Visit note: student robotics team, FIRST Tech Challenge

The team needs a competition robot with a turret shooter for this season's game. It builds one robot a year, in a club room, and repairs it between matches. It already owns the controllers, battery and camera. Everything else should cost no more than about €4,000.

**The game**
- Hollow balls of 127 mm and 75 g lie on a flat foam-tile field, 3.66 m square. The goal's lip is about 1 m up. They want to score from anywhere on the field, up to 5.2 m away.
- The robot carries up to three balls and collects at either end. The driver may miss a ball's centre by 50 mm.
- It must move off in any direction without turning first, at 2 m/s or more.
- The shooter aims through at least 280°, swings 90° within 1 s, and changes its launch angle by at least 20° during play. The camera (72 × 48 × 16 mm) looks where it shoots.

**Fixed by the rules**
- It starts inside a 457 mm cube.
- No more than eight motors; servos come on top.
- Two approved controllers, each 143 × 103 × 30 mm with holes at 128 × 88 mm and four motor outputs.
- 12 V supply, 20 A fuse and a main switch within reach. The approved pack measures 113.5 × 90.5 × 23 mm and holds 3000 mAh.
- The team number shows on both sides.

**Handling and duty**
- 15 kg at most, so that one student can carry it.
- 140 W on average for 0.2 h on one charge. The battery must change without tools.
- Other robots ram it. Design for 10 g knocks.

How it is made, and by whom, is open.

The designer's answer:

**A ball has to reach the middle**

The turret must aim through 280° and take a ball at any angle. If the ball entered beside the turret's axis, the shooter could load at one heading only. So the ball rises through the centre of the turret, and both intakes feed one tunnel to that point. Wheels, belts and controllers go into a pod on each side.

The tunnel is 264 mm wide. Each pod adds two 3 mm plates and a 56 mm gap, so the frame is 264 + 2 × 62 = 388 mm wide, or 392 over the screw heads. I design one half, a pod with its intake, and build it twice, the second turned half round. For a single robot that halves the drawings and the spares.

**Wheels and motors**

Steered wheels would move in any direction, but need a steering drive at every corner. Mecanum wheels do it with four motors. That leaves two for the intakes and two for the shooter, which uses up the eight.

A 435 rpm motor, belted 1:1 to a 104 mm wheel, would give π × 0.104 × 435/60 = 2.4 m/s free. Diagonally only two of the wheels drive, and the free speed would fall to 2.4/√2 = 1.7 m/s, short of the 2 asked. So 28 teeth on the motor drive 20 on the wheel. That gears the wheels up by 1.4, to 3.3 m/s ahead and 2.3 diagonally, free. At 2 m/s diagonally the motors have some 15% of their stall torque left, which is about 10 N of push against the rollers' drag.

A larger motor pulley would bar the way to the odometry pod beside it, and a smaller wheel pulley would leave under 1 mm of wall round the hub's spigot. The 360 mm belt suits the pair to within 0.2 mm of the centre distance.

Stall push is 4 × 1.83 × 0.95 / (1.4 × 0.052) = 96 N. A 13 kg robot weighs 128 N, so with friction above 96/128 = 0.75 the motors stall before the tyres slip.

A drive motor is 116 mm long and can't lie across a 56 mm pod. Set lengthwise, it would need bevel gears. I lay the motors across the belly, reaching inward through the inner plates. The longest end 49 mm from the centreline. At the height of their tops the waiting ball is only 43.5 mm wide to each side, so it hangs between them.

The wheels run on fixed stainless hexagon axles held at both ends. A quarter of 13 kg at 10 g is 319 N. In mid-span that gives 319 × 56/4 = 4.5 N m on a 36 mm³ section, or 124 MPa, against a yield of about 240. All 1,275 N on one wheel would give at most 1275 × 4/36 = 142 MPa, as its bearings sit within 4 mm of the plates.

Each wheel's hub and pulley are printed, and their hole patterns can disagree by 0.3 mm. I give the M4 screws 4.8 mm holes and let a spigot do the centring.

**From the floor to the flywheel**

The outer roller floats on short arms. A ball on the floor lifts it by up to 9 mm, and the arms allow about 14. Wheels with angled rollers on its flanks push an off-centre ball inward. Two nylon wedges at each end form a ramp, sintered because they take the knocks. The ball has to ride over a cross channel, so I use one only 12 mm high, and a belt overhead carries the ball across.

In the middle the ball waits with its centre 97 mm up. The feed rollers touch it at 132 mm, so it needs 35 mm of lift. An aluminium kicker with a 90 mm lever swings 34° and gives at least 90 × sin 34° = 50 mm. The feed rollers leave 114 mm between them and grip the ball by 6.5 mm a side.

Without air drag, the longest shot needs just under 8 m/s at 50°. Drag at that speed is about 0.3 of the ball's weight, so it needs more. A ball rolling along a fixed trough leaves at half the flywheel's rim speed. Three 96 mm wheels at 6000 rpm have a rim speed of 30 m/s, so about half the free speed gives 8 m/s, and the rest is in hand for drag. The trough leaves 120.5 mm for the 127 mm ball. A counter-rotating top roller, driven from the flywheel, takes off some of the backspin.

The hood turns about the flywheel's axis, so the squeeze stays the same at every angle. It swings 23°, which takes the launch from about 59° down to 36°. Its servo drives teeth cut in one with the left arm.

**A turret with a hole in it**

The ball needs a clear bore of 136 mm. A thin-section bearing of that size would take a large bite of the €4,000. Instead, six posts carry three small catalogue bearings each. One rolls in the deck's bore, and one above and one below reach 3.9 mm over the plate. The deck itself is the race.

Two five-turn servos drive a printed ring gear through a pinion and an idler, 3.2:1 overall. That gives 2 × 0.91 × 3.2 × 0.8 = 4.7 N m at stall and 115 × 6 / 3.2 = 216°/s free. The small pinion is sintered nylon, which has no weak print layers at its tooth roots.

Six leads go up to the turret. A slip ring round a 136 mm hole, with USB and motor current, would cost too much. A loose loop would need 260 mm of slack beside a turning shooter. So the sleeved bundle winds round four shoes on the turret, and a sheave on a sprung slider takes up the slack. Winding 260 mm draws the slider 130 mm of its 133. The spring reaches 16 N, which is 8 N in each run. On a lever of at most 0.12 m that costs under 1 N m of the turret's torque.

**What gets cut and what gets printed**

One robot a year pays for next to no tooling; only the top roller's silicone tyre needs a simple cold mould. Most flat, loaded pieces are 3 mm 6061 aluminium, laser-cut, the large ones with truss pockets to save mass. Most shaped pieces are printed, nearly all in PETG. Shafts are one size of hexagon bar. Motors, servos, wheels, belts, bearings and standoffs come from catalogues.

**Leads, assembly and service**

The controllers stand in frames inside the pods, behind number panels that lift out. Motor leads reach them through windows with grommets.

The order is:
1. Channels, belly cover and wedges.
2. Inner plates with their motors and centre walls.
3. The intakes, built on the bench, which slide into slots in the inner plates.
4. Wheels, controllers and outer plates.
5. The deck with the turret's bearing and drive.
6. The shooter, then battery and panels.

The battery lifts out through the deck after its strap is opened and its plug pulled. The turret must face ahead for that. The main switch stands 202 mm from the turret's axis, outside the shooter's sweep of 164.

**Against the brief**

- **Starting cube:** met. It measures 392 × 434 × 377 mm, about 432 high with the hood fully up and 435 long as the intake arms swing.
- **Mass:** to be weighed. The first estimate was 12 kg, and a tally of the parts gives about 13.
- **Eight motors, approved controllers, 12 V with a 20 A fuse:** met.
- **Number on both sides:** met. A plain blue panel would name no team, so white printed figures, 70 mm high, are pressed into pockets in both.
- **Camera looks where it shoots:** met. It stands on the front of the turret, tilted up 20°.
- **2 m/s in any direction:** to be tested under load; free, 2.3 diagonally and 3.3 ahead.
- **Aim:** met, 320°. The servos' commanded travel sets the limits, and there is no hard stop. One must be added: five servo turns could swing the turret 5 × 360/3.2 = 562°, and the lead slider runs out within 4° past either limit.
- **90° in 1 s:** to be tested; 0.42 s at free speed.
- **Launch angle:** met, 23°.
- **Scoring from 5.2 m:** to be tested.
- **Three balls, collected 50 mm off centre:** to be tested. The tunnel's mouth lets a ball's centre stand 68 mm off.
- **Energy:** met at the stated average. 140 × 0.2 = 28 Wh, from a pack of 36.
- **Battery without tools, switch within reach:** met.
- **Repair between matches:** to be timed. With the number panel lifted out, 14 screws free an outer plate and give access to two wheels.
- **10 g knocks:** to be tested. I estimate 185 MPa in the deck, against a yield of about 270. The small rollers in its bore still have to be checked against their static rating.
- **Cost:** not costed. A priced parts list must come to €4,000 or less before anything is ordered. The roller posts, the lead take-up, the repeated half, and the cut and printed pieces serve it.

Two more weak spots remain. Four drive motors near stall would draw close to 4 × 9 = 36 A through a 20 A fuse, so the software must limit a long shove. And the overhung pulley on the feed shaft gives by an estimated 0.8 mm at stall; the belt should stay in mesh, but I want to see it.

design.py (build123d, millimetres) builds the pieces and their assembly, and ends with product, the parts list, where each made piece names the folder of its shop programs. Its other words: bodies: what moves as one, the first standing still; joins: how the copies of a body hold; joints: a tree, each at 0 in the pose drawn; stops: copies that meet at the end of a range; couples: gears, screws, belts and cables; rolls: how it runs on the floor; springs: their two ends; cables: drawn only; order: each copy with the way it comes from, and how far; show: about six seconds of the product at work; along: threaded on before the wire is fixed; yearly: how many are made in a year; spec: the ratings, loads, sizes and flows of such a product; drives: what moves each axis; tools: tool points with their payload. Part 1 of 4:

FILE: design.py
"""FIRST Tech Challenge robot: mecanum drive, an intake at each end, and a turret with a flywheel and a hood.

x runs across the robot, y to the rear. The chassis is one half (right pod and front intake) built twice, the second turned half round.
Upright plates are sketched in (y, z) and placed across x.
"""
import math
from collections import defaultdict

from build123d import *


# Stock and standard faces
ALUMINIUM, STAINLESS = "aluminium 6061-T6", "stainless steel 303"
T, TAPPED_T = 3, 4  # plates, and those that are tapped M4
M4, M4_THREAD, M4_INSERT, M4_HEAD, M3, M3_THREAD = 4.3, 4, 5, 8.2, 3.4, 3
INSERT_LENGTH, INSERT_DEPTH = 6, 7.5
HEX, HEX_SLIP, HEX_PRESS = 7, 7.04, 6.94  # goBILDA 8 mm REX shaft, across flats
M4_CORE, SHAFT_TAP, BLIND_TAP, TAP_RUNOUT = 3.3, 9, 6.5, 1.1
CLIP_D, CLIP_T, CLIP_END = 6, 0.7, 1.5  # DIN 6799 6
BEARING_D, BEARING_W, BEARING_FLANGE, FLANGE_T, RACE_D = 14, 5, 15.2, 1, 10.4  # flanged bearing 8 x 14 x 5
SEAT, PRINTED_SEAT = BEARING_D - 0.01, BEARING_D - 0.05
PATTERN, PILOT = 16, 14  # goBILDA pattern: four M4 on a square round a pilot
STANDOFF_D, WASHER_T, M3_WASHER_T = 6, 0.8, 0.5
LEAD_IN = 0.4

# Chassis
TUNNEL = 132  # inner face of an inner plate
POD = 56
INNER = TUNNEL + T
OUTER = INNER + POD
SILL, ROOF, NOSE = 10, 198.5, 212.5
AXLE = (158.5, 52)
LOW_POSTS, TOP_POST = [(206.5, 16), (206.5, 89), (110.5, 16)], (158.5, 111)
POD_POSTS = [*LOW_POSTS, TOP_POST]
HOLDER_POSTS = [(103, 123), (87.5, 81)]
SPARE_POST = (110.5, 89)
CHANNEL_Y, CHANNEL_W, CHANNEL_H, CHANNEL_WALL, GRID = 78, 32, 12, 2.5, 8
CHANNEL_HOLE_Z, END_BLOCK = 18, 22
END_SCREWS = [(CHANNEL_Y - GRID, 17), (CHANNEL_Y + GRID, 17)]

# Drive train: HTD 5 mm belts, 9 wide
HTD, HTD_LAND, HTD_BACK, BELT_W = 5, 0.57, 1.7, 9
DRIVE_TEETH, WHEEL_TEETH, LIGHT_TEETH, PULLEY_W, BELT_SET = 28, 20, 16, 13, 1.4  # motor and wheel: geared up by 1.4
FEED_PITCH, FEED_LAND, FEED_BACK, FEED_TEETH = 3, 0.38, 1.25, 16  # the feed belt is HTD 3 mm, so that the ball passes under its pulleys
MOTOR_Y, MOTOR_Z, MOTOR_D, MOTOR_SHAFT, MOTOR_CAP = 40, 33, 36.5, 24, 18
MOTOR_LENGTH = {"Drive": 116, "Intake": 108, "Shooter": 88}
FLUX_RING, FLUX_RING_AT = (35, 37), 34
MOTOR_STAND, MOTOR_SOCKET, INTAKE_SOCKET = 30, 6, 40
MOTOR_FACE = INNER + MOTOR_STAND
MOTOR_POSTS, MOTOR_SCALLOP = [(57.5, 49), (57.5, 16), (22, 72)], (38, 65)
JACK = (0, 65.5)
POD_PULLEY, FEED_PULLEY = 176, 114
WHEEL_R, WHEEL_X, WHEEL_CORE, WHEEL_BORE, WHEEL_BOLTS = 52, 156.5, 28, 32, 21.5
ROLLERS, ROLLER_R, ROLLER_END_R, ROLLER_LENGTH = 11, 8.9, 6.4, 41
HUB_R, HUB_T, HUB_PULLEY_T, HUB_SPIGOT = 26, 5.5, 18.2, 1.5
HUB_BOLT_HOLE, HUB_POCKET_W, HUB_POCKET_FLOOR = 4.8, 8.6, 2.5  # ISO 273 coarse holes, and pockets for ISO 7380 M4 heads
TRACKER, TRACKER_R, TRACKER_LEAD, GROMMET_D = (83.5, 43), 16, (72, 71.5), 11
TRACKER_HOLES = [(TRACKER[0] + a, TRACKER[1] + b) for a in (-16, 16) for b in (-16, 16)]

# Intakes
BALL_R = 63.5  # the game's 5 inch ball
SECOND, FEED, ROD = (-160, 141.5), (-73, 163.5), (-135, 150)
ARM, ARM_DROOP, ARM_LIFT, ARM_X, ARM_T = 40, 8.5, 20, 114, 9
CHEEK_X, CHEEK_T = 69, 7
INTAKE_POSTS = [(-121, 155), (-131.5, 143), (-146, 142)]
CHEEK_BELLY, CHEEK_NOSE = (*INTAKE_POSTS[1], 10), (*FEED, 11)  # y, z and radius
BRACKET_END, TONGUE_R, TONGUE_PLAY, TONGUE_LEAD_IN = (-114.5, 152), 14, 0.3, 1
BRACKET_SCREWS = [(-143.5, 151), (-112.5, 158.5), (-110, 147)]
KEEPER_SCREWS = [(-149, 166.5), (-118, 174.5), (-108, 130.5)]
SOFT_R, SOFT_W, VECTOR_R, VECTOR_W, VECTOR_X = 16, 16, 17.5, 17, 41
INTAKE_SHAFT = 156
RAIL_X, RAIL_T, RAIL_BOLT, WEDGE_SCREWS, WEDGE_GRIP = 39, 6, (20.5, 45), (44, 60), 9.5
RAIL, RAIL_GAUGE = [(-134, 24), (-18, 55.3)], 88  # the rail's top edge, and the width of the trough between two rails
WALL_X, WALL_POSTS = 73, [(53, 172), (53, 75)]  # the standoffs stand either side of the battery
WALL_EDGE, LEDGE_REACH, LEDGE_TIP, LEDGE_FOOT = 59, 10, 7, 125  # a ledge under each cheek's nose
GUARD_AT, GUARD_SLOPE, GUARD_BLOCK = (188.5, 173.5), -35, 10
COVER_X, COVER_TOP, COVER_WALL, COVER_NOTCH, COVER_BOLT_X = 44, 33, 2, [(42, 51), (9, 27)], 44

# Battery, controllers and kicker
BATTERY, BATTERY_AT, FUSE = (23, 90.5, 113.5), (100, 82), (7.5, 40, 11.5)  # REV slim pack, upright beside the left centre wall
TRAY_WALL, TRAY_PLAY, TRAY_TOP, TRAY_EAR, STRAP = 2, 0.5, 186, 15, (10, 1.5)
HUB, HUB_HOLES, HUB_Z, HOLDER_BACK = (143, 103, 29.5), (128, 88), 138, 5  # REV hub
HUB_RIM, POWER_PORT, SIGNAL_PORT = 12, (63.5, 15), (13, 44.5)
PLUGS = {"Power": (5.2, 10.2), "Motor": (8.5, 7.9), "Signal": (9.8, 4.5), "Servo": (2.6, 7.8), "USB": (4.5, 12)}  # XT30, JST VH, JST PH, 0.1 inch, USB-A
PLUG_LENGTH, PLUG_GRIP, PORT_DEPTH = 10, 0.04, 6
CABLE_WINDOW, CABLE_WINDOW_SIZE = (85, 114), (36, 16)
PANEL_T, PANEL_PLAY, HOLDER_POST_D = 3, 0.6, 9
KICKER, KICKER_LIFT, KICKER_W, KICKER_BLOCK_Z = (90, 70), 34, 4, 112
ODOMETER, ODOMETER_AT, ODOMETER_HOLES, ODOMETER_PORT = (40, 42, 17), (79, 156), [(0, -PATTERN), (0, PATTERN)], 12
MODULE, MODULE_AT, MODULE_HOLES = (35, 70, 17), (52, 130), [(0, -28), (0, 28)]  # servo power module
MODULE_PORTS = [(8, 16, "Servo"), (8, 0, "Servo"), (8, -16, "Servo"), (-8, 16, "Servo"), (-8, 0, "Power"), (-8, -16, "Signal")]
CLIP_BORE, CLIP_REACH, CLIP_FOOT = 8.8, 11, 2

# Servos: standard size, with their output hubs
SERVO_BODY, SERVO_AXIS, SERVO_TAB, SERVO_SEAT = (40, 20), 10, 2.5, 12.5
SERVO_HOLES = [(a, b) for a in (14, -34) for b in (-5, 5)]
FINE, COARSE = 0.8, 1.5  # modules
SERVO_GEAR_TEETH, SERVO_GEAR_W, SERVO_GEAR_WEB, SERVO_GEAR_DROP = 60, 6, 4, 1

# Deck and turret drive
DECK_Z, DECK_END = 188, 187
DECK_TOP = DECK_Z + T
DECK_BEAM, DECK_BEAM_SIDE, DECK_BEAM_TOP = (10, 200, 8), (-74, 0, 74), (-95, -34, 34, 95)
SWITCH_AT, SWITCH_D = (-156, 128), 20  # 202 from the turret's axis; the shooter sweeps 164
SERVO_STAND, SERVO_POSTS = 16, [(x, y) for x in (-50, 50) for y in (-178.5, -118)]
SERVO_DECK = DECK_TOP + SERVO_STAND + T
RING_TEETH, IDLER_TEETH, PINION_TEETH, CENTRE_TEETH, PINION_SHIFT = 112, 35, 14, 24, 0.4
IDLER_Y = -COARSE * (RING_TEETH + IDLER_TEETH) / 2  # idler and centre pinion carry the servos' torque down to the ring
PINION_Y = IDLER_Y - COARSE * ((IDLER_TEETH + PINION_TEETH) / 2 + 0.95 * PINION_SHIFT)
SERVO_BEARING = 14
STACKS, STACK_R, STACK_ROLLER, STACK_FLANGE, STACK_SHIM = 6, 76, (8, 3), (16, 5), 0.1  # bearings MR84 and 634
RING_Z, RING_H, BALL_BORE, BALL_RELIEF = DECK_TOP + STACK_FLANGE[1] + WASHER_T, 14, 136, (12, 61)
BASE_Z = RING_Z + RING_H
IDLER_Z, IDLER_W, IDLER_SPACER, IDLER_SEAT, IDLER_LIP = 198.4, 7.8, 8, 12.95, 2.2

# Shooter; angles rise from the rear, about the flywheel's axis
TURRET_POSE, TURRET_SWEEP = 3, 160
SIDE_X, SIDE_Z = 66, BASE_Z + T
FLY, FLY_R, FLY_W, FLY_WHEELS = (-85, 266), 48, 16, 3
INERTIA_D, INERTIA_T, INERTIA_HUB, INERTIA_SPIGOT, INERTIA_BORE = 56, 4, (14.5, 13), (PILOT - 0.03, FLY_W + 4), 8.2
TURRET_POSTS, POST, POST_LENGTH, POST_SCREWS = (-81.5, 77), 8, 44, ((8, 32), (8, 40))
FLY_BELT, MOTOR_BELT, SHOOTER_SOCKETS = (193, 3.3), (42, 71), (-90, -90)  # the belts' centre distances and slopes
BALL_PATH, TROUGH_R = 103.5, 65
GUIDE_X, GUIDE_R, GUIDE_MID, GUIDE_SPAN, GUIDE_BOLT_R, GUIDE_BOLT_STEP = 32, 161.5, 5, 43, 150.5, 9
HOOD_X, HOOD_TOP, HOOD_FOOT, HOOD_RANGE, HOOD_PLAY, NOTCH_X = 73, 34, 12.5, 23, 1, 30.5
HOOD_ARM_ANGLE, HOOD_BOLT_R, HOOD_BOLT_ANGLES, HOOD_SEAM = 22.5, 171.5, (15, 22.5, 30), 176
TOP_ROLLER_AT, TOP_ROLLER_R, TOP_ROLLER_W, REVERSER_TEETH, REVERSER_X, REVERSER_WAY = (184, 30.5), 18, 46.4, 20, 45, -65.5
SECTOR_TEETH, HOOD_SERVO_ANGLE, HOOD_SERVO_TURN, HOOD_SERVO_STAND = 455, 14.5, 85, 2
GT2_TEETH, GT2_HUB, GT2_FACE, GT2_W, GT2_TRACK, GT2_X = 20, 9, 13, 6, 6.4, 78
CAMERA_AT, CAMERA_TILT, CAMERA_PLATE_T = (-127, 281), 20, 2.5
CAMERA, CAMERA_HOLES, USB_X, USB_Z = (72, 48, 16), (64, 40), -44, 7  # Limelight 3A
BLOCK, BLOCK_HOLE, BLOCK_INSET = (17, 9, 42), 16, 12

# Take-up for the turret's leads. A turn of 160 degrees either way winds 260 of the bundle round the shoes,
# and draws the slider 130 against its spring (6 to 16 N).
LEAD_Z, LEAD_BAR_Z, LEAD_BEND = SIDE_Z + GRID, SIDE_Z + 3 * GRID, 13
SHEAVE, SHEAVE_BUSH, FAIRLEAD_Y, SHOE = (25, 12), (8, 13), 140, (8, 9.5, 12, 3)  # shoe: waist, rim, height, floor
SLIDER, SLIDER_X, SLIDER_NOSE, SLIDER_STROKE, SLIDER_ROD_Z = (26, 18, 20.5), -173, 17, 133, 201.5
SPRING_WIRE, SPRING_D, SPRING_COILS, SPRING_FREE = 0.8, 13, 29, 245
TAKE_UP_ENDS, TAKE_UP_SEAT, TAKE_UP_W, TAKE_UP_KERB, TAKE_UP_SCREWS = (-194, 10), 6, 38, (2.5, 12), [(-127, 151), (0, 133)]
TAKE_UP_WINDOWS = (-171, -147, -107, -83, -59)


def polar(radius, angle, about=(0, 0)):
    return about[0] + radius * math.cos(math.radians(angle)), about[1] + radius * math.sin(math.radians(angle))


def bearing_of(a, b):
    return math.degrees(math.atan2(b[1] - a[1], b[0] - a[0]))


def offset_from(a, b):
    return b[0] - a[0], b[1] - a[1]


def flipped(points):
    return [(-p[0], *p[1:]) for p in points]


def both(points):
    return [*points, *flipped(points)]


def square(centre=(0, 0), side=PATTERN):
    return [(centre[0] + a * side / 2, centre[1] + b * side / 2) for a, b in ((1, 1), (-1, 1), (-1, -1), (1, -1))]


def corners(size, centre=(0, 0)):
    return [(centre[0] + a * size[0] / 2, centre[1] + b * size[1] / 2) for a in (-1, 1) for b in (-1, 1)]


def htd_radius(teeth):
    return teeth * HTD / math.tau - HTD_LAND


FEED_R = FEED_TEETH * FEED_PITCH / math.tau - FEED_LAND
GT2_R = GT2_TEETH * 2 / math.tau - 0.25
FIRST = polar(ARM, 180 + ARM_DROOP, SECOND)
SLOT_ANGLE = bearing_of(SECOND, BRACKET_END)
MOTORS = [(y, MOTOR_Z) for y in (-MOTOR_Y, 0, MOTOR_Y)]
GUARD_SCREWS = [polar(way * GRID, GUARD_SLOPE, GUARD_AT) for way in (-1, 1)]
TURRET_SERVO = polar(FINE * (SERVO_GEAR_TEETH + CENTRE_TEETH) / 2, SERVO_BEARING, (0, PINION_Y))
STACK_PLACES = [polar(STACK_R, 360 * k / STACKS) for k in range(STACKS)]
POST_FEET = [(way * (SIDE_X - POST / 2), y) for way in (-1, 1) for y in TURRET_POSTS]
GUIDE_BOLTS = [polar(GUIDE_BOLT_R, GUIDE_MID + k * GUIDE_BOLT_STEP, FLY) for k in range(-2, 3)]
HOOD_BOLTS = [polar(HOOD_BOLT_R, angle) for angle in HOOD_BOLT_ANGLES]
TOP_ROLLER = polar(*TOP_ROLLER_AT)
REVERSER = polar(FINE * REVERSER_TEETH, REVERSER_WAY, TOP_ROLLER)
SHOOTER_MOTORS = [polar(*FLY_BELT, FLY), polar(*MOTOR_BELT, polar(*FLY_BELT, FLY))]
HOOD_SERVO = polar(FINE * (SECTOR_TEETH + SERVO_GEAR_TEETH) / 2, HOOD_SERVO_ANGLE, FLY)
CAMERA_SCREWS = [polar(way * BLOCK_HOLE, 90 - CAMERA_TILT, CAMERA_AT) for way in (-1, 1)]
BASE, TOP = (Align.CENTER, Align.CENTER, Align.MIN), (Align.CENTER, Align.CENTER, Align.MAX)


# ---------------------------------------------------------------- sketches that several pieces share

def outline(points, radius=0):
    """A polygon with rounded corners; a third number in a point is that corner's own radius."""
    with BuildSketch() as sketch:
        ring = points if sum(a[0] * b[1] - a[1] * b[0] for a, b in zip(points, [*points[1:], points[0]])) > 0 else points[::-1]
        Polygon(*[p[:2] for p in ring], align=None)
        for point in ring:
            if r := point[2] if len(point) > 2 else radius:
                fillet(sketch.vertices().sort_by_distance((*point[:2], 0))[0], r)
    return sketch.sketch


def pockets(cells, bosses=(), radius=3):
    """Truss pockets: each cell less the bosses (x, y, radius) round the holes, with its corners rounded."""
    faces = []
    for cell in cells:
        with BuildSketch() as pocket:
            add(outline(cell))
            for x, y, r in bosses:
                with Locations((x, y)):
                    Circle(r, mode=Mode.SUBTRACT)
        core = pocket.face().outer_wire().offset_2d(-radius)
        faces.append(Face(core.offset_2d(radius)))
    return Sketch([face if face.normal_at().Z > 0 else -face for face in faces])


def wrap(circles):
    """What a string encloses that is drawn anticlockwise round the circles (x, y, radius)."""
    pairs = list(zip(circles, [*circles[1:], circles[0]]))
    normals = [bearing_of(a, b) - math.degrees(math.acos((a[2] - b[2]) / math.dist(a[:2], b[:2]))) for a, b in pairs]
    with BuildSketch() as sketch:
        with BuildLine():
            for (a, b), normal, before in zip(pairs, normals, [normals[-1], *normals]):
                CenterArc(a[:2], a[2], before, (normal - before) % 360)
                Line(polar(a[2], normal, a), polar(b[2], normal, b))
        make_face()
    return sketch.sketch


def fan(inner, outer, start, end):
    """A piece of a ring between two angles."""
    with BuildSketch() as sketch:
        with BuildLine():
            CenterArc((0, 0), inner, start, end - start)
            CenterArc((0, 0), outer, start, end - start)
            for angle in (start, end):
                Line(polar(inner, angle), polar(outer, angle))
        make_face()
    return sketch.sketch


def holes(points, diameter):
    with BuildSketch() as sketch:
        with Locations(*points):
            Circle(diameter / 2)
    return sketch.sketch


def hexagon(flats):
    with BuildSketch() as sketch:
        RegularPolygon(flats / 2, 6, major_radius=False)
    return sketch.sketch


def gear_teeth(module, teeth, backlash, count=None, shift=0, round_root=False):
    """An involute gear of 20 degrees with a tooth on +x; with count, a sector of so many teeth from there on; shift is in modules."""
    pitch = module * teeth / 2
    base, root, tip, step = pitch * math.cos(math.radians(20)), pitch - (1.25 - shift) * module, pitch + (1 + 0.75 * shift) * module, 360 / teeth
    thickness = module * (math.pi / 2 + 2 * shift * math.tan(math.radians(20))) - backlash
    involute = lambda r: math.tan(math.acos(base / r)) - math.acos(base / r)
    half = lambda r: math.degrees(thickness / (2 * pitch) + involute(pitch) - involute(max(r, base)))
    start = max(base, root + 0.4 * module * round_root)
    flank = (start, (start + tip) / 2, tip)
    edges = []
    for k in range(count or teeth):
        rise, fall = ([polar(r, k * step + way * half(r)) for r in flank] for way in (-1, 1))
        feet = [polar(root, k * step + half(root)), polar(root, (k + 1) * step - half(root))]
        gap = [fall[0], *feet, polar(start, (k + 1) * step - half(start))] if start > root else feet
        edges += [Edge.make_three_point_arc(*rise), Edge.make_line(rise[-1], fall[-1]), Edge.make_three_point_arc(*fall[::-1])]
        if round_root:
            edges.append(Edge.make_three_point_arc(gap[0], polar(root, (k + 0.5) * step), gap[-1]))
        else:
            edges += [Edge.make_line(a, b) for a, b in zip(gap, gap[1:])]
    if count:
        edges += [Edge.make_line(gap[-1], (0, 0)), Edge.make_line((0, 0), polar(start, -half(start)))]
    return Sketch([Face(Wire(edges))])


def htd_teeth(teeth):
    """A pulley for HTD 5M belts."""
    with BuildSketch() as sketch:
        Circle(htd_radius(teeth))
        with PolarLocations(htd_radius(teeth) - 0.55, teeth):
            Circle(1.6, mode=Mode.SUBTRACT)
    return sketch.sketch


def seat_mouths(part):
    """The edges of its bearing seats."""
    return [edge for edge in part.edges().filter_by(GeomType.CIRCLE) if abs(edge.radius - PRINTED_SEAT / 2) < 0.005]


def servo_window(centre, turn, tabs=0):
    """The opening for a standard servo whose output stands at centre."""
    with BuildSketch() as sketch:
        with Locations(polar(-SERVO_AXIS, turn, centre)):
            RectangleRounded(SERVO_BODY[0] + 1 + tabs, SERVO_BODY[1] + 1 + tabs, 1, rotation=turn)
    return sketch.sketch


def servo_holes(centre, turn):
    return [polar(b, turn + 90, polar(a, turn, centre)) for a, b in SERVO_HOLES]


# ---------------------------------------------------------------- pods

WHEEL_CELLS = [
    [(206.5, 85), (164, 52), (206.5, 20)],
    [(158.5, 48), (116, 16), (201, 16)],
    [(113.5, 82.5), (153, 52), (113.5, 22.5)],
]
POD_BOSSES = [(*AXLE, 7.5), *[(*p, 7.5) for p in [*POD_POSTS, SPARE_POST, *HOLDER_POSTS]]]


def make_outer_plate():
    half = [(NOSE, SILL), (NOSE, 115), (97, ROOF)]
    window = [(83.5, 85), (103, 138), (83.5, 190.5)]
    cells = [
        *WHEEL_CELLS,
        [(98.5, 190), (146, 155.5), (116.5, 137)],
        [(150.5, 152), (109.5, 125), (158, 115), (202, 115)],
        [(110, 118), (148, 110.5), (112, 93), (102, 96)],
        [(172.5, 108.5), (206.5, 108.5), (206.5, 93)],
        [(116, 88), (155.5, 106), (155.5, 58)],
        [(161.5, 106), (201, 88), (161.5, 58)],
        [(107.5, 83.5), (55.5, 48.5), (107.5, 21)],
        [(3, 75), (84.5, 75), (48.5, 51.5)],
        [(3, 16), (104, 16), (48.5, 45)],
    ]
    with BuildPart() as plate:
        with BuildSketch():
            add(outline([*half, *flipped(half)[::-1]], 4))
            add(outline([*window, *flipped(window)[::-1]], 3), mode=Mode.SUBTRACT)
            add(pockets([*cells, *map(flipped, cells), [(0, 71), (42, 48), (0, 19), (-42, 48)]], both(POD_BOSSES)), mode=Mode.SUBTRACT)
            add(holes(both([AXLE, *POD_POSTS, SPARE_POST, *HOLDER_POSTS]), M4), mode=Mode.SUBTRACT)
        extrude(amount=T)
    return plate.part


HUB_SCREWS = corners(HUB_HOLES, (0, HUB_Z))
BEAM_SCREWS = [(y, DECK_Z - DECK_BEAM[2] / 2) for y in DECK_BEAM_SIDE]
KICKER_SCREWS = [(KICKER_W / 2 + SERVO_SEAT + T + BLOCK[1] / 2, KICKER_BLOCK_Z + way * BLOCK_HOLE) for way in (-1, 1)]
ODOMETER_SCREWS = [(ODOMETER_AT[0] + y, ODOMETER_AT[1] + z) for y, z in ODOMETER_HOLES]
MODULE_SCREWS = [(MODULE_AT[0] + y, MODULE_AT[1] + z) for y, z in MODULE_HOLES]
INNER_PLATE_TAPS = [*HUB_SCREWS, *flipped(ODOMETER_SCREWS), *MODULE_SCREWS]


def make_inner_plate():
    """A slot at each end takes the tongue of an intake's bracket."""
    gap = TONGUE_R + 0.4
    lower, upper = (polar(gap, SLOT_ANGLE + way * 90, SECOND) for way in (-1, 1))
    jaw = (-NOSE, lower[1] - (NOSE + lower[0]) * math.tan(math.radians(SLOT_ANGLE)))
    half = [(-NOSE, SILL, 4), (*jaw, 4), lower, upper, (-211.5, 166, 4), (-180, DECK_Z), (-111, DECK_Z), (-98, ROOF, 3)]
    cells = [
        *WHEEL_CELLS,
        [(206.5, 93), (206.5, 108), (168, 117.5), (168, 110)],
        [(201, 88), (172, 101), (172, 67)],
        [(116, 88), (146, 101.5), (146, 65.5)],
        [(111, 94), (148, 110), (148, 122), (111, 124)],
    ]
    spare = square((AXLE[0], 82))
    bosses = [*POD_BOSSES[:5], *[(*p, 7) for p in spare]]
    with BuildPart() as plate:
        with BuildSketch():
            add(outline([*half, *flipped(half)[::-1]]))
            for ends in ([(*SECOND, gap), (*BRACKET_END, gap)], flipped([(*SECOND, gap), (*BRACKET_END, gap)])):
                add(wrap(ends), mode=Mode.SUBTRACT)
            add(pockets([*cells, *map(flipped, cells)], both(bosses)), mode=Mode.SUBTRACT)
            with Locations(*both([CABLE_WINDOW])):
                SlotOverall(*CABLE_WINDOW_SIZE, rotation=90, mode=Mode.SUBTRACT)
            add(holes(MOTORS, MOTOR_D + 0.5), mode=Mode.SUBTRACT)
            add(holes([JACK], SEAT), mode=Mode.SUBTRACT)
            add(holes(both([AXLE, *POD_POSTS, *spare, *MOTOR_POSTS, *END_SCREWS, *TRACKER_HOLES, *KEEPER_SCREWS, *WALL_POSTS, (86, 69)]), M4), mode=Mode.SUBTRACT)
            add(holes([TRACKER_LEAD], GROMMET_D), mode=Mode.SUBTRACT)
            add(holes([*GUARD_SCREWS, *BEAM_SCREWS, *KICKER_SCREWS], M4), mode=Mode.SUBTRACT)
            add(holes(INNER_PLATE_TAPS, M3_THREAD), mode=Mode.SUBTRACT)
        extrude(amount=T)
    return plate.part


def make_motor_plate():
    half = [(63, 10.5), (63, 54), (26, 78)]
    with BuildPart() as plate:
        with BuildSketch():
            add(outline([*half, *flipped(half)[::-1]], 5))
            add(holes(both([MOTOR_SCALLOP]), 26), mode=Mode.SUBTRACT)
            add(holes(MOTORS, PILOT + 0.3), mode=Mode.SUBTRACT)
            add(holes([JACK], SEAT), mode=Mode.SUBTRACT)
            add(holes([*both(MOTOR_POSTS), *[p for motor in MOTORS for p in square(motor)]], M4), mode=Mode.SUBTRACT)
        extrude(amount=T)
    return plate.part


CHANNEL_HOLES = [x + GRID / 2 for x in range(-TUNNEL + GRID // 2, TUNNEL - GRID // 2, GRID)]


def make_cross_channel():
    """Open side up, its back on z = 0."""
    with BuildPart() as channel:
        Box(2 * TUNNEL, CHANNEL_W, CHANNEL_H, align=BASE)
        with Locations((0, 0, CHANNEL_WALL)):
            Box(2 * TUNNEL, CHANNEL_W - 2 * CHANNEL_WALL, CHANNEL_H, align=BASE, mode=Mode.SUBTRACT)
        with BuildSketch(Plane.XZ):
            add(holes([(x, CHANNEL_HOLE_Z - SILL) for x in CHANNEL_HOLES], M4))
        extrude(amount=CHANNEL_W, both=True, mode=Mode.SUBTRACT)
    return channel.part


END_BLOCK_SIZE = (END_BLOCK, CHANNEL_W - 2 * CHANNEL_WALL - 0.2, 10)
END_BLOCK_EYES, END_BLOCK_EYE = [(6, 0), (16, 0)], 6
END_BLOCK_CROSS = TUNNEL - CHANNEL_HOLES[-2]
BLIND_HOLE = [(M4_THREAD, BLIND_TAP), (M4_CORE, BLIND_TAP + TAP_RUNOUT)]


def make_end_block():
    """Lies in the channel's end; x runs inward from the inner plate."""
    length, width, height = END_BLOCK_SIZE
    floor = SILL + CHANNEL_WALL
    with BuildPart() as block:
        Box(length, width, height, align=(Align.MIN, Align.CENTER, Align.MIN))
        extrude(holes(END_BLOCK_EYES, END_BLOCK_EYE), height, mode=Mode.SUBTRACT)
        for diameter, depth in BLIND_HOLE:
            with BuildSketch(Plane.YZ):
                add(holes([(y - CHANNEL_Y, z - floor) for y, z in END_SCREWS], diameter))
            extrude(amount=depth, mode=Mode.SUBTRACT)
            for way in (-1, 1):
                with BuildSketch(Plane.XZ.offset(way * width / 2)):
                    add(holes([(END_BLOCK_CROSS, CHANNEL_HOLE_Z - floor)], diameter))
                extrude(amount=-way * depth, mode=Mode.SUBTRACT)
    return block.part


def make_shaft(length, clip=False):
    """Hexagon bar, tapped at both ends; with clip, a groove for an E-clip near z = 0."""
    with BuildPart() as shaft:
        extrude(hexagon(HEX), length)
        with BuildSketch(Plane.XZ):
            Polygon((0, 0), (HEX / 2 - 0.2, 0), (HEX / 2 + 1, 1.2), (HEX / 2 + 1, length - 1.2), (HEX / 2 - 0.2, length), (0, length), align=None)
        revolve(axis=Axis.Z, mode=Mode.INTERSECT)
        for diameter, depth in ((M4_THREAD, SHAFT_TAP), (M4_CORE, SHAFT_TAP + TAP_RUNOUT)):
            Cylinder(diameter / 2, depth, align=BASE, mode=Mode.SUBTRACT)
            with Locations((0, 0, length)):
                Cylinder(diameter / 2, depth, align=TOP, mode=Mode.SUBTRACT)
        if clip:
            with BuildSketch(Plane.XY.offset(CLIP_END)):
                Circle(HEX)
                Circle(CLIP_D / 2, mode=Mode.SUBTRACT)
            extrude(amount=CLIP_T + 0.05, mode=Mode.SUBTRACT)
    return shaft.part


def make_wheel_axle():
    return make_shaft(POD)


def make_jackshaft():
    return make_shaft(POD_PULLEY + PULLEY_W - FEED_PULLEY)


def make_intake_shaft():
    return make_shaft(2 * INTAKE_SHAFT, clip=True)


def make_feed_shaft():
    return make_shaft(208.5, clip=True)


def make_intake_rod():
    return make_shaft(2 * CHEEK_X)


def make_pinion_shaft():
    return make_shaft(41)


def make_flywheel_shaft():
    return make_shaft(180, clip=True)


def make_reverser_shaft():
    return make_shaft(73, clip=True)


def make_roller_shaft():
    return make_shaft(140)


def make_pulley(teeth, upper_flange=True):
    """Pressed on a hexagon shaft; the upper flange rises at 45 degrees."""
    r = htd_radius(teeth)
    with BuildPart() as pulley:
        Cylinder(r + 1.7, 1, align=BASE)
        extrude(htd_teeth(teeth), PULLEY_W)
        if upper_flange:
            with BuildSketch(Plane.XZ):
                Polygon((0, PULLEY_W - 2.2), (r + 0.1, PULLEY_W - 2.2), (r + 1.7, PULLEY_W - 0.6), (r + 1.7, PULLEY_W), (0, PULLEY_W), align=None)
            revolve(axis=Axis.Z)
            with BuildSketch(Plane.XY.offset(PULLEY_W)):
                Circle(r - 2.5)
                Circle(6.5, mode=Mode.SUBTRACT)
            extrude(amount=-1, mode=Mode.SUBTRACT)
        extrude(hexagon(HEX_PRESS), PULLEY_W, mode=Mode.SUBTRACT)
        Cone(HEX / 2 + 0.9, HEX / 2 - 0.1, 1, align=BASE, mode=Mode.SUBTRACT)
    return pulley.part


def make_drive_pulley():
    with BuildPart() as pulley:
        add(make_pulley(DRIVE_TEETH))
        Cylinder(htd_radius(DRIVE_TEETH) + 1.2, PULLEY_W, align=BASE, mode=Mode.INTERSECT)  # the odometry pod goes in past its flanges
        extrude(holes(square(), 6), PULLEY_W, mode=Mode.SUBTRACT)
    return pulley.part


def make_light_pulley():
    return make_pulley(LIGHT_TEETH)


def make_open_pulley():
    """The transfer belt slides on over its open side; the feed shaft's pulley keeps the belt in line."""
    return make_pulley(LIGHT_TEETH, upper_flange=False)


def make_feed_pulley():
    """The soft wheels beside it are its flanges, and stand 7.5 above the belt's back; between two rollers the belt carries the ball on over the channel."""
    with BuildPart() as pulley:
        with BuildSketch():
            Circle(FEED_R)
            with PolarLocations(FEED_R - 0.3, FEED_TEETH):
                Circle(0.95, mode=Mode.SUBTRACT)
            add(hexagon(HEX_PRESS), mode=Mode.SUBTRACT)
        extrude(amount=PULLEY_W)
        Cone(HEX / 2 + 0.9, HEX / 2 - 0.1, 1, align=BASE, mode=Mode.SUBTRACT)
    return pulley.part


WHEEL_BOLT_ANGLES = [45 + 90 * k for k in range(4)]
WHEEL_BOLT_PLACES = [polar(WHEEL_BOLTS, angle) for angle in WHEEL_BOLT_ANGLES]


def make_wheel_hub():
    """The wheel's inner side: a bearing seat, a spigot that centres wheel and pulley, and pockets for the screw heads, open to the rim."""
    with BuildPart() as hub:
        Cylinder(HUB_R, HUB_T, align=BASE)
        Cylinder(WHEEL_BORE / 2 - 0.15, HUB_T + WHEEL_CORE + HUB_SPIGOT, align=BASE)
        chamfer(hub.edges().sort_by(Axis.Z)[-1], LEAD_IN)
        with Locations((0, 0, HUB_T)):
            Cylinder(WHEEL_BORE / 2 - 2.5, WHEEL_CORE + HUB_SPIGOT, align=BASE, mode=Mode.SUBTRACT)
        extrude(holes([(0, 0)], PRINTED_SEAT), HUB_T, mode=Mode.SUBTRACT)
        extrude(holes(WHEEL_BOLT_PLACES, HUB_BOLT_HOLE), HUB_T, mode=Mode.SUBTRACT)
        with BuildSketch():
            for angle in WHEEL_BOLT_ANGLES:
                SlotCenterPoint(polar(HUB_R, angle), polar(WHEEL_BOLTS, angle), HUB_POCKET_W)
        extrude(amount=HUB_T - HUB_POCKET_FLOOR, mode=Mode.SUBTRACT)
        chamfer(seat_mouths(hub), LEAD_IN)
    return hub.part


def make_wheel_pulley():
    flange, r = 6.2, htd_radius(WHEEL_TEETH)
    recess = WHEEL_BORE / 2 + 0.05
    with BuildPart() as pulley:
        Cylinder(HUB_R, flange, align=BASE)
        extrude(htd_teeth(WHEEL_TEETH), HUB_PULLEY_T - 1)
        with BuildSketch(Plane.XZ):
            Polygon((0, HUB_PULLEY_T - 2.2), (r + 0.1, HUB_PULLEY_T - 2.2), (r + 1.5, HUB_PULLEY_T - 0.8), (r + 1.5, HUB_PULLEY_T), (0, HUB_PULLEY_T), align=None)
        revolve(axis=Axis.Z)
        with BuildSketch(Plane.XZ):
            Polygon((0, 0), (recess, 0), (recess, HUB_SPIGOT + 0.5), (PRINTED_SEAT / 2, HUB_SPIGOT + 0.5 + recess - PRINTED_SEAT / 2), (PRINTED_SEAT / 2, HUB_PULLEY_T), (0, HUB_PULLEY_T), align=None)
        revolve(axis=Axis.Z, mode=Mode.SUBTRACT)
        extrude(holes(WHEEL_BOLT_PLACES, M4_INSERT), flange, mode=Mode.SUBTRACT)
        chamfer(ShapeList(seat_mouths(pulley)).sort_by(Axis.Z)[-1], LEAD_IN)
    return pulley.part


HOLDER_W, HOLDER_MOUTH = POD - PANEL_T - PANEL_PLAY, (106, 35)


def make_hub_holder():
    """The gold cover between a pod's plates: a frame for the controller, open at the top for its leads."""
    half = [(80, 81.5), (84, 76.5, 3), (93.5, 76.5, 3), (110, 123, 3), (102.5, 130), (81, ROOF, 8)]
    room = [(76, 84), (85, 88), (97, 113), (95, 128), (98.5, 133), (79, ROOF - 2.5, 6)]
    with BuildPart() as holder:
        extrude(outline([*half, *flipped(half)[::-1]]), HOLDER_W)
        with BuildSketch(Plane.XY.offset(HOLDER_BACK)):
            add(outline([*room, *flipped(room)[::-1]]))
        extrude(amount=POD, mode=Mode.SUBTRACT)
        with BuildSketch():
            with Locations((0, (88 + ROOF) / 2)):
                RectangleRounded(HOLDER_MOUTH[0], ROOF - 88 + 8, 3)
            with Locations((0, 110)):
                RectangleRounded(188, 16, 3)
            with Locations(*both([CABLE_WINDOW])):
                SlotOverall(*[side + 4 for side in CABLE_WINDOW_SIZE], rotation=90)
            add(holes(HUB_SCREWS, M3))
            add(holes(both([BEAM_SCREWS[0], WALL_POSTS[0]]), M4_HEAD + 0.4))  # room for screw heads
        extrude(amount=HOLDER_BACK, mode=Mode.SUBTRACT)
        with BuildSketch(Plane.XZ.offset(-ROOF)):
            RectangleRounded(HOLDER_MOUTH[0] + 1, 2 * HOLDER_MOUTH[1], 28)
        extrude(amount=4, mode=Mode.SUBTRACT)
        extrude(holes(both(HOLDER_POSTS), HOLDER_POST_D), POD)
        with BuildSketch(Plane.XY.offset(POD)):
            add(holes(both(HOLDER_POSTS), M4_INSERT))
        extrude(amount=-INSERT_DEPTH, mode=Mode.SUBTRACT)
    return holder.part


FIGURE, FIGURE_STROKE, FIGURE_T, FIGURE_Z, FIGURE_GRIP = (38, 70), 13, 1.5, 138, 0.04
SIX, TWO = [(-1, 1), (-1, -1), (1, -1)], [(1, 1), (-1, -1)]  # their uprights: side, and upper or lower half
TEAM_NUMBER = [(SIX, -67.5, 0), (TWO, -22.5, 0), (SIX, 22.5, 180), (SIX, 67.5, 180)]  # a nine is a six turned half round


def figure_section(uprights, grip=0):
    """Three level strokes, joined by uprights."""
    width, height = FIGURE
    with BuildSketch() as sketch:
        with GridLocations(0, (height - FIGURE_STROKE) / 2, 1, 3):
            Rectangle(width + grip, FIGURE_STROKE + grip)
        with Locations(*[(a * (width - FIGURE_STROKE) / 2, b * (height - FIGURE_STROKE) / 4) for a, b in uprights]):
            Rectangle(FIGURE_STROKE + grip, (height + FIGURE_STROKE) / 2 + grip)
    return sketch.sketch


def make_figure_six():
    with BuildPart() as figure:
        extrude(figure_section(SIX, FIGURE_GRIP), FIGURE_T)
    return figure.part


def make_figure_two():
    with BuildPart() as figure:
        extrude(figure_section(TWO, FIGURE_GRIP), FIGURE_T)
    return figure.part


def make_number_panel():
    """Drops in behind the outer plate and lies on the holder's posts; the team's number is pressed into its pockets."""
    lip, reach = 207, 89
    half = [(79, 83, 2), (83.8, 83.3), (98.4, 122), (100.5, 126.6), (104.5, 127.5), (106, 138, 3), (reach, lip)]
    with BuildPart() as panel:
        extrude(outline([*half, *flipped(half)[::-1]]), PANEL_T)
        with BuildSketch(Plane.YZ):
            Polygon((lip, PANEL_T), (lip, PANEL_T + 3), (lip - 2, PANEL_T + 3), (lip - 6, PANEL_T), align=None)
        extrude(amount=reach, both=True)
        extrude(holes(both(HOLDER_POSTS), HOLDER_POST_D), PANEL_T, mode=Mode.SUBTRACT)
        with BuildSketch(Plane.XY.offset(PANEL_T)):
            for uprights, y, turn in TEAM_NUMBER:
                with Locations(Pos(y, FIGURE_Z, 0) * Rot(0, 0, turn)):
                    add(figure_section(uprights))
        extrude(amount=-FIGURE_T, mode=Mode.SUBTRACT)
    return panel.part


# ---------------------------------------------------------------- ball tunnel

def make_wedge(way=1):
    """Lifts the ball over the motors; way is 1 on the right, -1 on the left."""
    front, rear = -CHANNEL_Y - CHANNEL_W / 2, -CHANNEL_Y + CHANNEL_W / 2
    over = SILL + CHANNEL_H
    knee, end = RAIL
    side = [(-200, 3), (-190, 3), (-156, 8), (-130, 11.5), (front, 11), (front, over), (rear - 1, over), (rear - 1, 34), (-RAIL_BOLT[0], RAIL_BOLT[1] - 2), (end[0], RAIL_BOLT[1]), end, (*knee, 12), (-155, 13), (-177, 9.5), (-200, 4.5)]
    plan = [(RAIL_X, -10), (RAIL_X, -157, 8), (72, -188, 20), (100, -199, 4), (91, -167, 10), (65.5, -135, 10), (65.5, -84, 25), (RAIL_X + RAIL_T, -58, 20), (RAIL_X + RAIL_T, -10)]
    slope = bearing_of(knee, end)
    centre = polar(math.sqrt(BALL_R ** 2 - (RAIL_GAUGE / 2) ** 2), slope + 90, knee)
    with BuildPart() as wedge:
        with BuildSketch(Plane.YZ):
            add(outline(side))
            add(holes(flipped([RAIL_BOLT]), 9.5))
            add(holes(flipped([RAIL_BOLT]), M4), mode=Mode.SUBTRACT)
        extrude(amount=100)
        extrude(outline(plan), 60, mode=Mode.INTERSECT)
        with BuildSketch(Plane((0, *centre), x_dir=(1, 0, 0), z_dir=(0, *polar(1, slope)))):
            Circle(BALL_R)
        extrude(amount=150, both=True, mode=Mode.SUBTRACT)
        for depth, diameter in ((0, M4), (WEDGE_GRIP, 7.6)):
            with BuildSketch(Plane.XZ.offset(depth - front)):
                add(holes([(x, CHANNEL_HOLE_Z) for x in WEDGE_SCREWS], diameter))
            extrude(amount=70, mode=Mode.SUBTRACT)
        with BuildSketch(Plane((0, -132, CHANNEL_HOLE_Z), x_dir=(1, 0, 0), z_dir=(0, *polar(1, 160)))):  # blunts the counterbores' lips
            add(holes([(x, 0) for x in WEDGE_SCREWS], 7.4))
        extrude(amount=30, mode=Mode.SUBTRACT)
        if way < 0:
            mirror(about=Plane.YZ, mode=Mode.REPLACE)
    return wedge.part


def make_right_wedge():
    return make_wedge(1)


def make_left_wedge():
    return make_wedge(-1)


def make_nut_strip():
    """Stands in the channel behind a wedge's two screws."""
    with BuildPart() as strip:
        with BuildSketch():
            with Locations((sum(WEDGE_SCREWS) / 2, SILL + (CHANNEL_WALL + CHANNEL_H) / 2)):
                RectangleRounded(26, CHANNEL_H - CHANNEL_WALL - 0.2, 1)
            add(holes([(x, CHANNEL_HOLE_Z) for x in WEDGE_SCREWS], M4_THREAD), mode=Mode.SUBTRACT)
        extrude(amount=TAPPED_T)
    return strip.part


def make_centre_wall():
    """Keeps the ball under the turret's bore; the kicker swings through its slot. Each intake's cheek slides on to a ledge, which takes the transfer belt's pull."""
    slope = bearing_of(CHEEK_BELLY, CHEEK_NOSE) - math.degrees(math.asin((CHEEK_NOSE[2] - CHEEK_BELLY[2]) / math.dist(CHEEK_BELLY[:2], FEED)))
    tip = polar(-LEDGE_REACH, slope, polar(CHEEK_NOSE[2], slope - 90, FEED))
    root = (-WALL_EDGE, tip[1] - (WALL_EDGE + tip[0]) * math.tan(math.radians(slope)))
    ledge = flipped([(-WALL_EDGE, LEDGE_FOOT, 6), (tip[0], tip[1] - LEDGE_TIP, 3), (*tip, 3), (*root, 2)])
    half = [(9, 95, 3), (9, 55, 2), (RAIL_BOLT[0] - 3, RAIL_BOLT[1] - 1), (RAIL_BOLT[0] + 3, RAIL_BOLT[1] - 1), (30, 53, 6), (WALL_EDGE, 69, 5), *ledge, (WALL_EDGE, 178, 6)]
    with BuildPart() as wall:
        with BuildSketch():
            add(outline([*half, *flipped(half)[::-1]]))
            add(holes(both([RAIL_BOLT]), 8.8))
            with Locations((0, 131)):
                with HexLocations(6, 9, 5):
                    Circle(4.5, mode=Mode.SUBTRACT)
            add(holes(both([RAIL_BOLT, *WALL_POSTS]), M4), mode=Mode.SUBTRACT)
        extrude(amount=T)
    return wall.part


COVER_END = CHANNEL_Y - CHANNEL_W / 2
COVER_BOLTS = both([(COVER_BOLT_X, CHANNEL_HOLE_Z)])


def make_belly_cover():
    """A lid between the motors, notched for the ball, on two slotted walls that are screwed to the channels."""
    inside = COVER_X - COVER_WALL
    notch = [(inside, COVER_END + 1), COVER_NOTCH[0], (*COVER_NOTCH[1], 12)]
    notch += flipped(notch)[::-1]
    with BuildPart() as cover:
        with Locations((0, 0, SILL)):
            Box(2 * COVER_X, 2 * COVER_END, COVER_TOP - SILL, align=BASE)
            Box(2 * inside, 2 * COVER_END, COVER_TOP - SILL - COVER_WALL, align=BASE, mode=Mode.SUBTRACT)
        with BuildSketch(Plane.XY.offset(COVER_TOP)):
            for way in (-1, 1):
                add(outline([(p[0], way * p[1], *p[2:]) for p in notch]))
            with Locations((14, 0)):
                RectangleRounded(48, KICKER_W + 3, 2)  # the kicker lies in this slot
        extrude(amount=-COVER_WALL, mode=Mode.SUBTRACT)
        with BuildSketch(Plane.YZ):
            with Locations((0, SILL + 4.5)), GridLocations(15.5, 0, 6, 1):
                Rectangle(12, 3)
        extrude(amount=COVER_X, both=True, mode=Mode.SUBTRACT)
        for way in (-1, 1):
            with BuildSketch(Plane.XZ.offset(way * COVER_END)):
                with Locations(*both([(COVER_BOLT_X, (SILL + COVER_TOP) / 2)])):
                    Rectangle(9, COVER_TOP - SILL)
            extrude(amount=-way * (INSERT_DEPTH + 1.5))
            with BuildSketch(Plane.XZ.offset(way * COVER_END)):
                add(holes(COVER_BOLTS, M4_INSERT))
            extrude(amount=-way * INSERT_DEPTH, mode=Mode.SUBTRACT)
    return cover.part


BATTERY_TOP = BATTERY_AT[1] + BATTERY[2]
TRAY_INSIDE = [side + 2 * TRAY_PLAY for side in BATTERY[:2]]
TRAY_OUTSIDE = [side + 2 * TRAY_WALL for side in TRAY_INSIDE]
STRAP_X, TRAY_EAR_TOP = BATTERY_AT[0] - (BATTERY[0] - TRAY_EAR) / 2, BATTERY_TOP + STRAP[1] + 3


def make_battery_tray():
    """A pocket that hangs on a centre wall's four standoffs; the battery drops in through the deck, and two ears take its strap."""
    x, floor = BATTERY_AT
    start, sleeves = WALL_X + T + 0.2, both(WALL_POSTS)
    with BuildPart() as tray:
        with Locations((x, 0, floor - TRAY_WALL)):
            Box(*TRAY_OUTSIDE, TRAY_TOP - floor + TRAY_WALL, align=BASE)
        with Locations((STRAP_X, 0, TRAY_TOP)):
            Box(TRAY_EAR, TRAY_OUTSIDE[1], TRAY_EAR_TOP - TRAY_TOP, align=BASE)
        with BuildSketch(Plane.YZ.offset(start)):
            add(holes(sleeves, STANDOFF_D + 5))
        extrude(amount=TUNNEL - 0.2 - start)
        with BuildSketch(Plane.YZ.offset(x)):
            for way in (-1, 1):
                add(outline([(way * y, z) for y, z in ((TRAY_INSIDE[1] / 2, WALL_POSTS[0][1] + 5), WALL_POSTS[0], (TRAY_INSIDE[1] / 2, WALL_POSTS[0][1] - 10))]))
                add(outline([(way * y, z) for y, z in ((TRAY_INSIDE[1] / 2, floor + 10), (WALL_POSTS[1][0] + 4, WALL_POSTS[1][1]), (WALL_POSTS[1][0], WALL_POSTS[1][1] - 4), (TRAY_INSIDE[1] / 2 - 8, floor))]))
        extrude(amount=TRAY_OUTSIDE[0] / 2, both=True)
        with BuildSketch(Plane.YZ):
            add(holes(sleeves, STANDOFF_D + 0.4))
        extrude(amount=TUNNEL, mode=Mode.SUBTRACT)
        with Locations((x, 0, floor)):
            Box(*TRAY_INSIDE, 2 * BATTERY[2], align=BASE, mode=Mode.SUBTRACT)
        with Locations((STRAP_X, 0, BATTERY_TOP - 0.5)):
            Box(STRAP[0] + 0.6, 2 * TRAY_OUTSIDE[1], STRAP[1] + 0.5, align=BASE, mode=Mode.SUBTRACT)
        with BuildSketch(Plane.YZ):
            with GridLocations(40, 0, 2, 1):
                add(outline([(-15, floor + 14), (15, floor + 14), (15, TRAY_TOP - 30), (0, TRAY_TOP - 12), (-15, TRAY_TOP - 30)], 3))
        extrude(amount=TUNNEL, mode=Mode.SUBTRACT)
    return tray.part


KICKER_PLATE_TAPS = servo_holes(KICKER, -90)
KICKER_PLATE_SCREWS = [(TUNNEL - BLOCK_INSET, z) for _, z in KICKER_SCREWS]


def make_kicker_plate():
    with BuildPart() as plate:
        with BuildSketch():
            add(outline([(76.5, 57), (80, 51), (104, 51), (TUNNEL - 0.5, 86), (TUNNEL - 0.5, 134), (108, 134), (76.5, 111)], 4))
            add(servo_window(KICKER, -90), mode=Mode.SUBTRACT)
            add(holes(KICKER_PLATE_TAPS, M3_THREAD), mode=Mode.SUBTRACT)
            add(holes(KICKER_PLATE_SCREWS, M4), mode=Mode.SUBTRACT)
        extrude(amount=T)
    return plate.part

def make_kicker():
    """Lifts the waiting ball from the rails' ends into the feed rollers; it is 8 deep where it passes between ball and motor."""
    under = [(-6, 26, 3), (18, 27.5, 40), (42, 37.5, 30), (55, 53, 12), (KICKER[0], KICKER[1] - 14)]
    over = [(KICKER[0], KICKER[1] + 14), (60, 71, 15), (47, 52.5, 50), (30, 39.5, 50), (10, COVER_TOP, 50), (-6, COVER_TOP, 3)]
    with BuildPart() as lever:
        with BuildSketch():
            add(outline([*under, *over]))
            add(holes([KICKER], 32))
            add(holes([KICKER], PILOT + 0.3), mode=Mode.SUBTRACT)
            add(holes(square(KICKER), M4), mode=Mode.SUBTRACT)
        extrude(amount=KICKER_W)
    return lever.part


def make_corner_block():
    """Joins two plates at right angles: x runs in from one, and the other lies on either wide face."""
    with BuildPart() as block:
        Box(*BLOCK, align=(Align.MIN, Align.CENTER, Align.CENTER))
        for diameter, depth in BLIND_HOLE:
            with BuildSketch(Plane.YZ):
                add(holes([(0, -BLOCK_HOLE), (0, BLOCK_HOLE)], diameter))
            extrude(amount=depth, mode=Mode.SUBTRACT)
        with BuildSketch(Plane.XZ):
            add(holes([(BLOCK_INSET, -BLOCK_HOLE), (BLOCK_INSET, BLOCK_HOLE)], M4_THREAD))
        extrude(amount=BLOCK[1], both=True, mode=Mode.SUBTRACT)
    return block.part


def make_beam(size, side, top):
    """A bar along y, tapped through across x at side and across z at top."""
    with BuildPart() as beam:
        Box(*size)
        with BuildSketch(Plane.YZ):
            add(holes([(y, 0) for y in side], M4_THREAD))
        extrude(amount=size[0], both=True, mode=Mode.SUBTRACT)
        extrude(holes([(0, y) for y in top], M4_THREAD), size[2], both=True, mode=Mode.SUBTRACT)
    return beam.part


def make_deck_beam():
    return make_beam(DECK_BEAM, DECK_BEAM_SIDE, DECK_BEAM_TOP)


def make_guard_block():
    return make_beam((GUARD_BLOCK, 26, GUARD_BLOCK), (-GRID, GRID), (0,))


def make_rear_guard():
    cells = [[(12, -9), (42, -9), (42, 3)], [(4, -7), (4, 5), (36, 5)], [(50, -9), (80, -9), (50, 3)]]
    with BuildPart() as guard:
        with BuildSketch():
            with Locations((0, 1)):
                RectangleRounded(2 * TUNNEL - 0.4, 28, 2)
            add(pockets([*cells, *map(flipped, cells)], radius=1.5), mode=Mode.SUBTRACT)
            add(holes([*both([(TUNNEL - GUARD_BLOCK / 2, 0), (16, 10), (32, 10)]), (0, 10)], M4), mode=Mode.SUBTRACT)
        extrude(amount=T)
    return guard.part


# ---------------------------------------------------------------- intakes

def make_intake_cheek():
    with BuildPart() as cheek:
        with BuildSketch():
            add(wrap([(*SECOND, 10), CHEEK_BELLY, CHEEK_NOSE, (*INTAKE_POSTS[0], 9)]))
            add(holes([SECOND, FEED], PRINTED_SEAT), mode=Mode.SUBTRACT)
            add(holes([ROD, *INTAKE_POSTS], M4), mode=Mode.SUBTRACT)
        extrude(amount=CHEEK_T)
        chamfer(seat_mouths(cheek), LEAD_IN)
    return cheek.part


def make_intake_bracket(way=1):
    """A tongue in the inner plate's slot, and a flange that stands clear outside the plate, with a lead-in."""
    tongue = T + TONGUE_PLAY
    with BuildPart() as bracket:
        with BuildSketch(Plane.XY.offset(tongue)):
            add(wrap([(*SECOND, 17), (*BRACKET_END, 17.5)]))
        extrude(amount=2 * T - tongue)
        chamfer(bracket.edges().group_by(Axis.Z)[0], TONGUE_LEAD_IN)
        extrude(wrap([(*SECOND, TONGUE_R), (*BRACKET_END, TONGUE_R)]), tongue)
        extrude(holes([SECOND], PRINTED_SEAT), 2 * T, mode=Mode.SUBTRACT)
        extrude(holes([*INTAKE_POSTS, *BRACKET_SCREWS, (-134, 152), (-119, 145.5)], M4), 2 * T, mode=Mode.SUBTRACT)
        chamfer(seat_mouths(bracket), LEAD_IN)
        if way < 0:
            mirror(about=Plane.XY, mode=Mode.REPLACE)
    return bracket.part


def make_right_intake_bracket():
    return make_intake_bracket(1)


def make_left_intake_bracket():
    return make_intake_bracket(-1)


def make_keeper():
    """It drops in along the inner plate once the intake is home, and ties the bracket to the plate."""
    points = [(-154.5, 171, 4), (-147, 144.8, 3), (-137, 149.5), (-139, 159, 3), (-118, 163, 3), (-115, 150), (-115, 125, 4), (-102, 125, 4), (-104, 164, 6), (-115, 181, 4), (-141, 167, 4), (-144, 173, 2)]
    with BuildPart() as keeper:
        with BuildSketch():
            add(outline(points))
            add(holes([*BRACKET_SCREWS, *KEEPER_SCREWS], M4_THREAD), mode=Mode.SUBTRACT)
        extrude(amount=TAPPED_T)
    return keeper.part


def make_intake_arm():
    """Floats about the second roller's shaft; a standoff in its forked tail stops it at both ends."""
    post = offset_from(SECOND, INTAKE_POSTS[2])
    reach, angle = math.hypot(*post), bearing_of((0, 0), post)
    first, flank = offset_from(SECOND, FIRST), math.degrees(math.asin(STANDOFF_D / 2 / reach)) - 0.3
    with BuildPart() as arm:
        with BuildSketch():
            add(wrap([(0, 0, 9.5), (*first, 9.5)]))
            add(fan(8, reach + 2, angle - 44, angle + ARM_LIFT + 44))
            add(fan(reach - STANDOFF_D / 2 - 0.4, reach + 3, angle, angle + ARM_LIFT), mode=Mode.SUBTRACT)
            add(fan(reach, reach + 3, angle - flank, angle + ARM_LIFT + flank), mode=Mode.SUBTRACT)
            add(holes([post, polar(reach, angle + ARM_LIFT)], STANDOFF_D), mode=Mode.SUBTRACT)
            add(holes([(0, 0), first], PRINTED_SEAT), mode=Mode.SUBTRACT)
        extrude(amount=ARM_T)
        chamfer(seat_mouths(arm), LEAD_IN)
    return arm.part


# ---------------------------------------------------------------- deck and turret drive

DECK_SCREWS = both([(TUNNEL - DECK_BEAM[0] / 2, y) for y in DECK_BEAM_TOP])
DECK_BORE = 2 * STACK_R + STACK_ROLLER[0] + 0.2
DECK_EARS = both([(44, -92)])


def make_deck():
    edge = TUNNEL - 0.2
    half = [(INNER, -DECK_END, 4), (INNER, -124), (edge, -124), (edge, 124), (INNER, 124), (INNER, DECK_END, 4)]
    cells = [
        [(56, -180), (114, -180), (56, -130)],
        [(128, -177), (128, -125), (58, -60), (38, -72), (48, -108), (59, -121)],
        [(4, 180), (123, 180), (40, 70), (4, 70)],
    ]
    right = [[(124, -107), (121, -46), (72, -29), (58, -47)], [(121, -38), (121, 38), (76, 22), (76, -22)], [(127, 176), (121, 48), (72, 29), (44, 66)]]
    left = [[(-124, -107), (-121, -57), (-68, -57)], [(-127, 176), (-121, 57), (-56, 57), (-44, 66)]]  # either side of the battery
    small = [[(14, -169), (40, -169), (14, -153)], [(-9, -181), (9, -181), (14, -173), (-14, -173)], [(-8, -168), (8, -168), (8, -159), (-8, -159)]]
    bosses = [(0, 0, 90), *[(*p, 7) for p in [*SERVO_POSTS, *DECK_EARS, *DECK_SCREWS, *TAKE_UP_SCREWS]]]
    with BuildPart() as deck:
        with BuildSketch():
            add(outline([*half, *flipped(half)[::-1]]))
            with Locations((SWITCH_AT[0] + 6, SWITCH_AT[1])):
                RectangleRounded(44, 30, 6)  # an ear for the main switch
            add(pockets([*cells, *map(flipped, cells), *right, *left], bosses), mode=Mode.SUBTRACT)
            add(pockets([*small, flipped(small[0])], radius=2), mode=Mode.SUBTRACT)
            with Locations((-BATTERY_AT[0], 0)):
                RectangleRounded(TRAY_INSIDE[0] + 0.6, TRAY_OUTSIDE[1] + 3, 1, mode=Mode.SUBTRACT)
            for way in (-1, 1):
                add(servo_window((way * TURRET_SERVO[0], TURRET_SERVO[1]), 90 + way * 45, 2), mode=Mode.SUBTRACT)
            Circle(DECK_BORE / 2, mode=Mode.SUBTRACT)
            add(holes([SWITCH_AT], SWITCH_D + 0.2), mode=Mode.SUBTRACT)
            add(holes([(0, PINION_Y)], SEAT), mode=Mode.SUBTRACT)
            add(holes([(0, IDLER_Y), *DECK_SCREWS, *DECK_EARS, *SERVO_POSTS, *TAKE_UP_SCREWS, *both([(38, -179)])], M4), mode=Mode.SUBTRACT)
        extrude(amount=T)
    return deck.part


TURRET_SERVOS = [((way * TURRET_SERVO[0], TURRET_SERVO[1]), 90 + way * 45) for way in (-1, 1)]
SERVO_PLATE_TAPS = [p for servo in TURRET_SERVOS for p in servo_holes(*servo)]


def make_servo_plate():
    with BuildPart() as plate:
        with BuildSketch():
            add(outline([(-65, -184), (65, -184), (65, -112), (-65, -112)], 4))
            for servo in TURRET_SERVOS:
                add(servo_window(*servo), mode=Mode.SUBTRACT)
            add(holes([(0, PINION_Y)], SEAT), mode=Mode.SUBTRACT)
            add(holes(SERVO_PLATE_TAPS, M3_THREAD), mode=Mode.SUBTRACT)
            add(holes(SERVO_POSTS, M4), mode=Mode.SUBTRACT)
        extrude(amount=T)
    return plate.part


def make_turret_pinion():
    height = SERVO_STAND - 2 * FLANGE_T - 0.2
    with BuildPart() as pinion:
        extrude(gear_teeth(COARSE, PINION_TEETH, 0.2, shift=PINION_SHIFT, round_root=True), height - 0.3)
        Cylinder(RACE_D / 2, height, align=BASE)
        extrude(hexagon(HEX_PRESS), height, mode=Mode.SUBTRACT)
    return pinion.part


def make_turret_idler():
    with BuildPart() as idler:
        with BuildSketch():
            add(gear_teeth(COARSE, IDLER_TEETH, 0.2, round_root=True))
            with PolarLocations(15.5, 5):
                Circle(4.5, mode=Mode.SUBTRACT)
            Circle(5.5, mode=Mode.SUBTRACT)
        extrude(amount=IDLER_W)
        with Locations((0, 0, IDLER_LIP)):
            Cylinder(IDLER_SEAT / 2, IDLER_W, align=BASE, mode=Mode.SUBTRACT)  # bearing 624
    return idler.part


def ball_bore():
    """The ball rises here; the rear backs it where the flywheel first presses on it."""
    return wrap([(0, 0, BALL_BORE / 2), (0, *BALL_RELIEF)])


def make_ring_gear():
    """It drops over the six roller posts' standoffs, and holds them upright."""
    pitch, post = COARSE * RING_TEETH / 2, STANDOFF_D / 2 + 0.1
    with BuildPart() as ring:
        Cylinder(pitch + 3, 1.2, align=BASE)
        extrude(gear_teeth(COARSE, RING_TEETH, 0.2), 12)
        Cylinder(pitch - 2.2, RING_H, align=BASE)
        extrude(ball_bore(), RING_H, mode=Mode.SUBTRACT)
        with Locations(*STACK_PLACES):
            Cylinder(post, RING_H, align=BASE, mode=Mode.SUBTRACT)
            Cone(post + LEAD_IN, post, LEAD_IN, align=BASE, mode=Mode.SUBTRACT)
    return ring.part


def make_turret_base():
    with BuildPart() as base:
        with BuildSketch():
            Circle(83)
            add(outline([(-72, -94), (72, -94), (72, 84), (-72, 84)], 4))
            add(ball_bore(), mode=Mode.SUBTRACT)
            add(outline([(-24, -100), (24, -100), (18, -82), (-18, -82)], 3), mode=Mode.SUBTRACT)
            add(holes([*STACK_PLACES, *POST_FEET], M4), mode=Mode.SUBTRACT)
        extrude(amount=T)
    return base.part


# ---------------------------------------------------------------- take-up for the turret's leads

SHELF_Z, SLIDER_Y = LEAD_Z - SHEAVE_BUSH[1] / 2, FAIRLEAD_Y + 2 * LEAD_BEND
FAIRLEADS = both([(LEAD_BEND, FAIRLEAD_Y)])
SLIDER_FOOT = SLIDER_X - SLIDER_NOSE
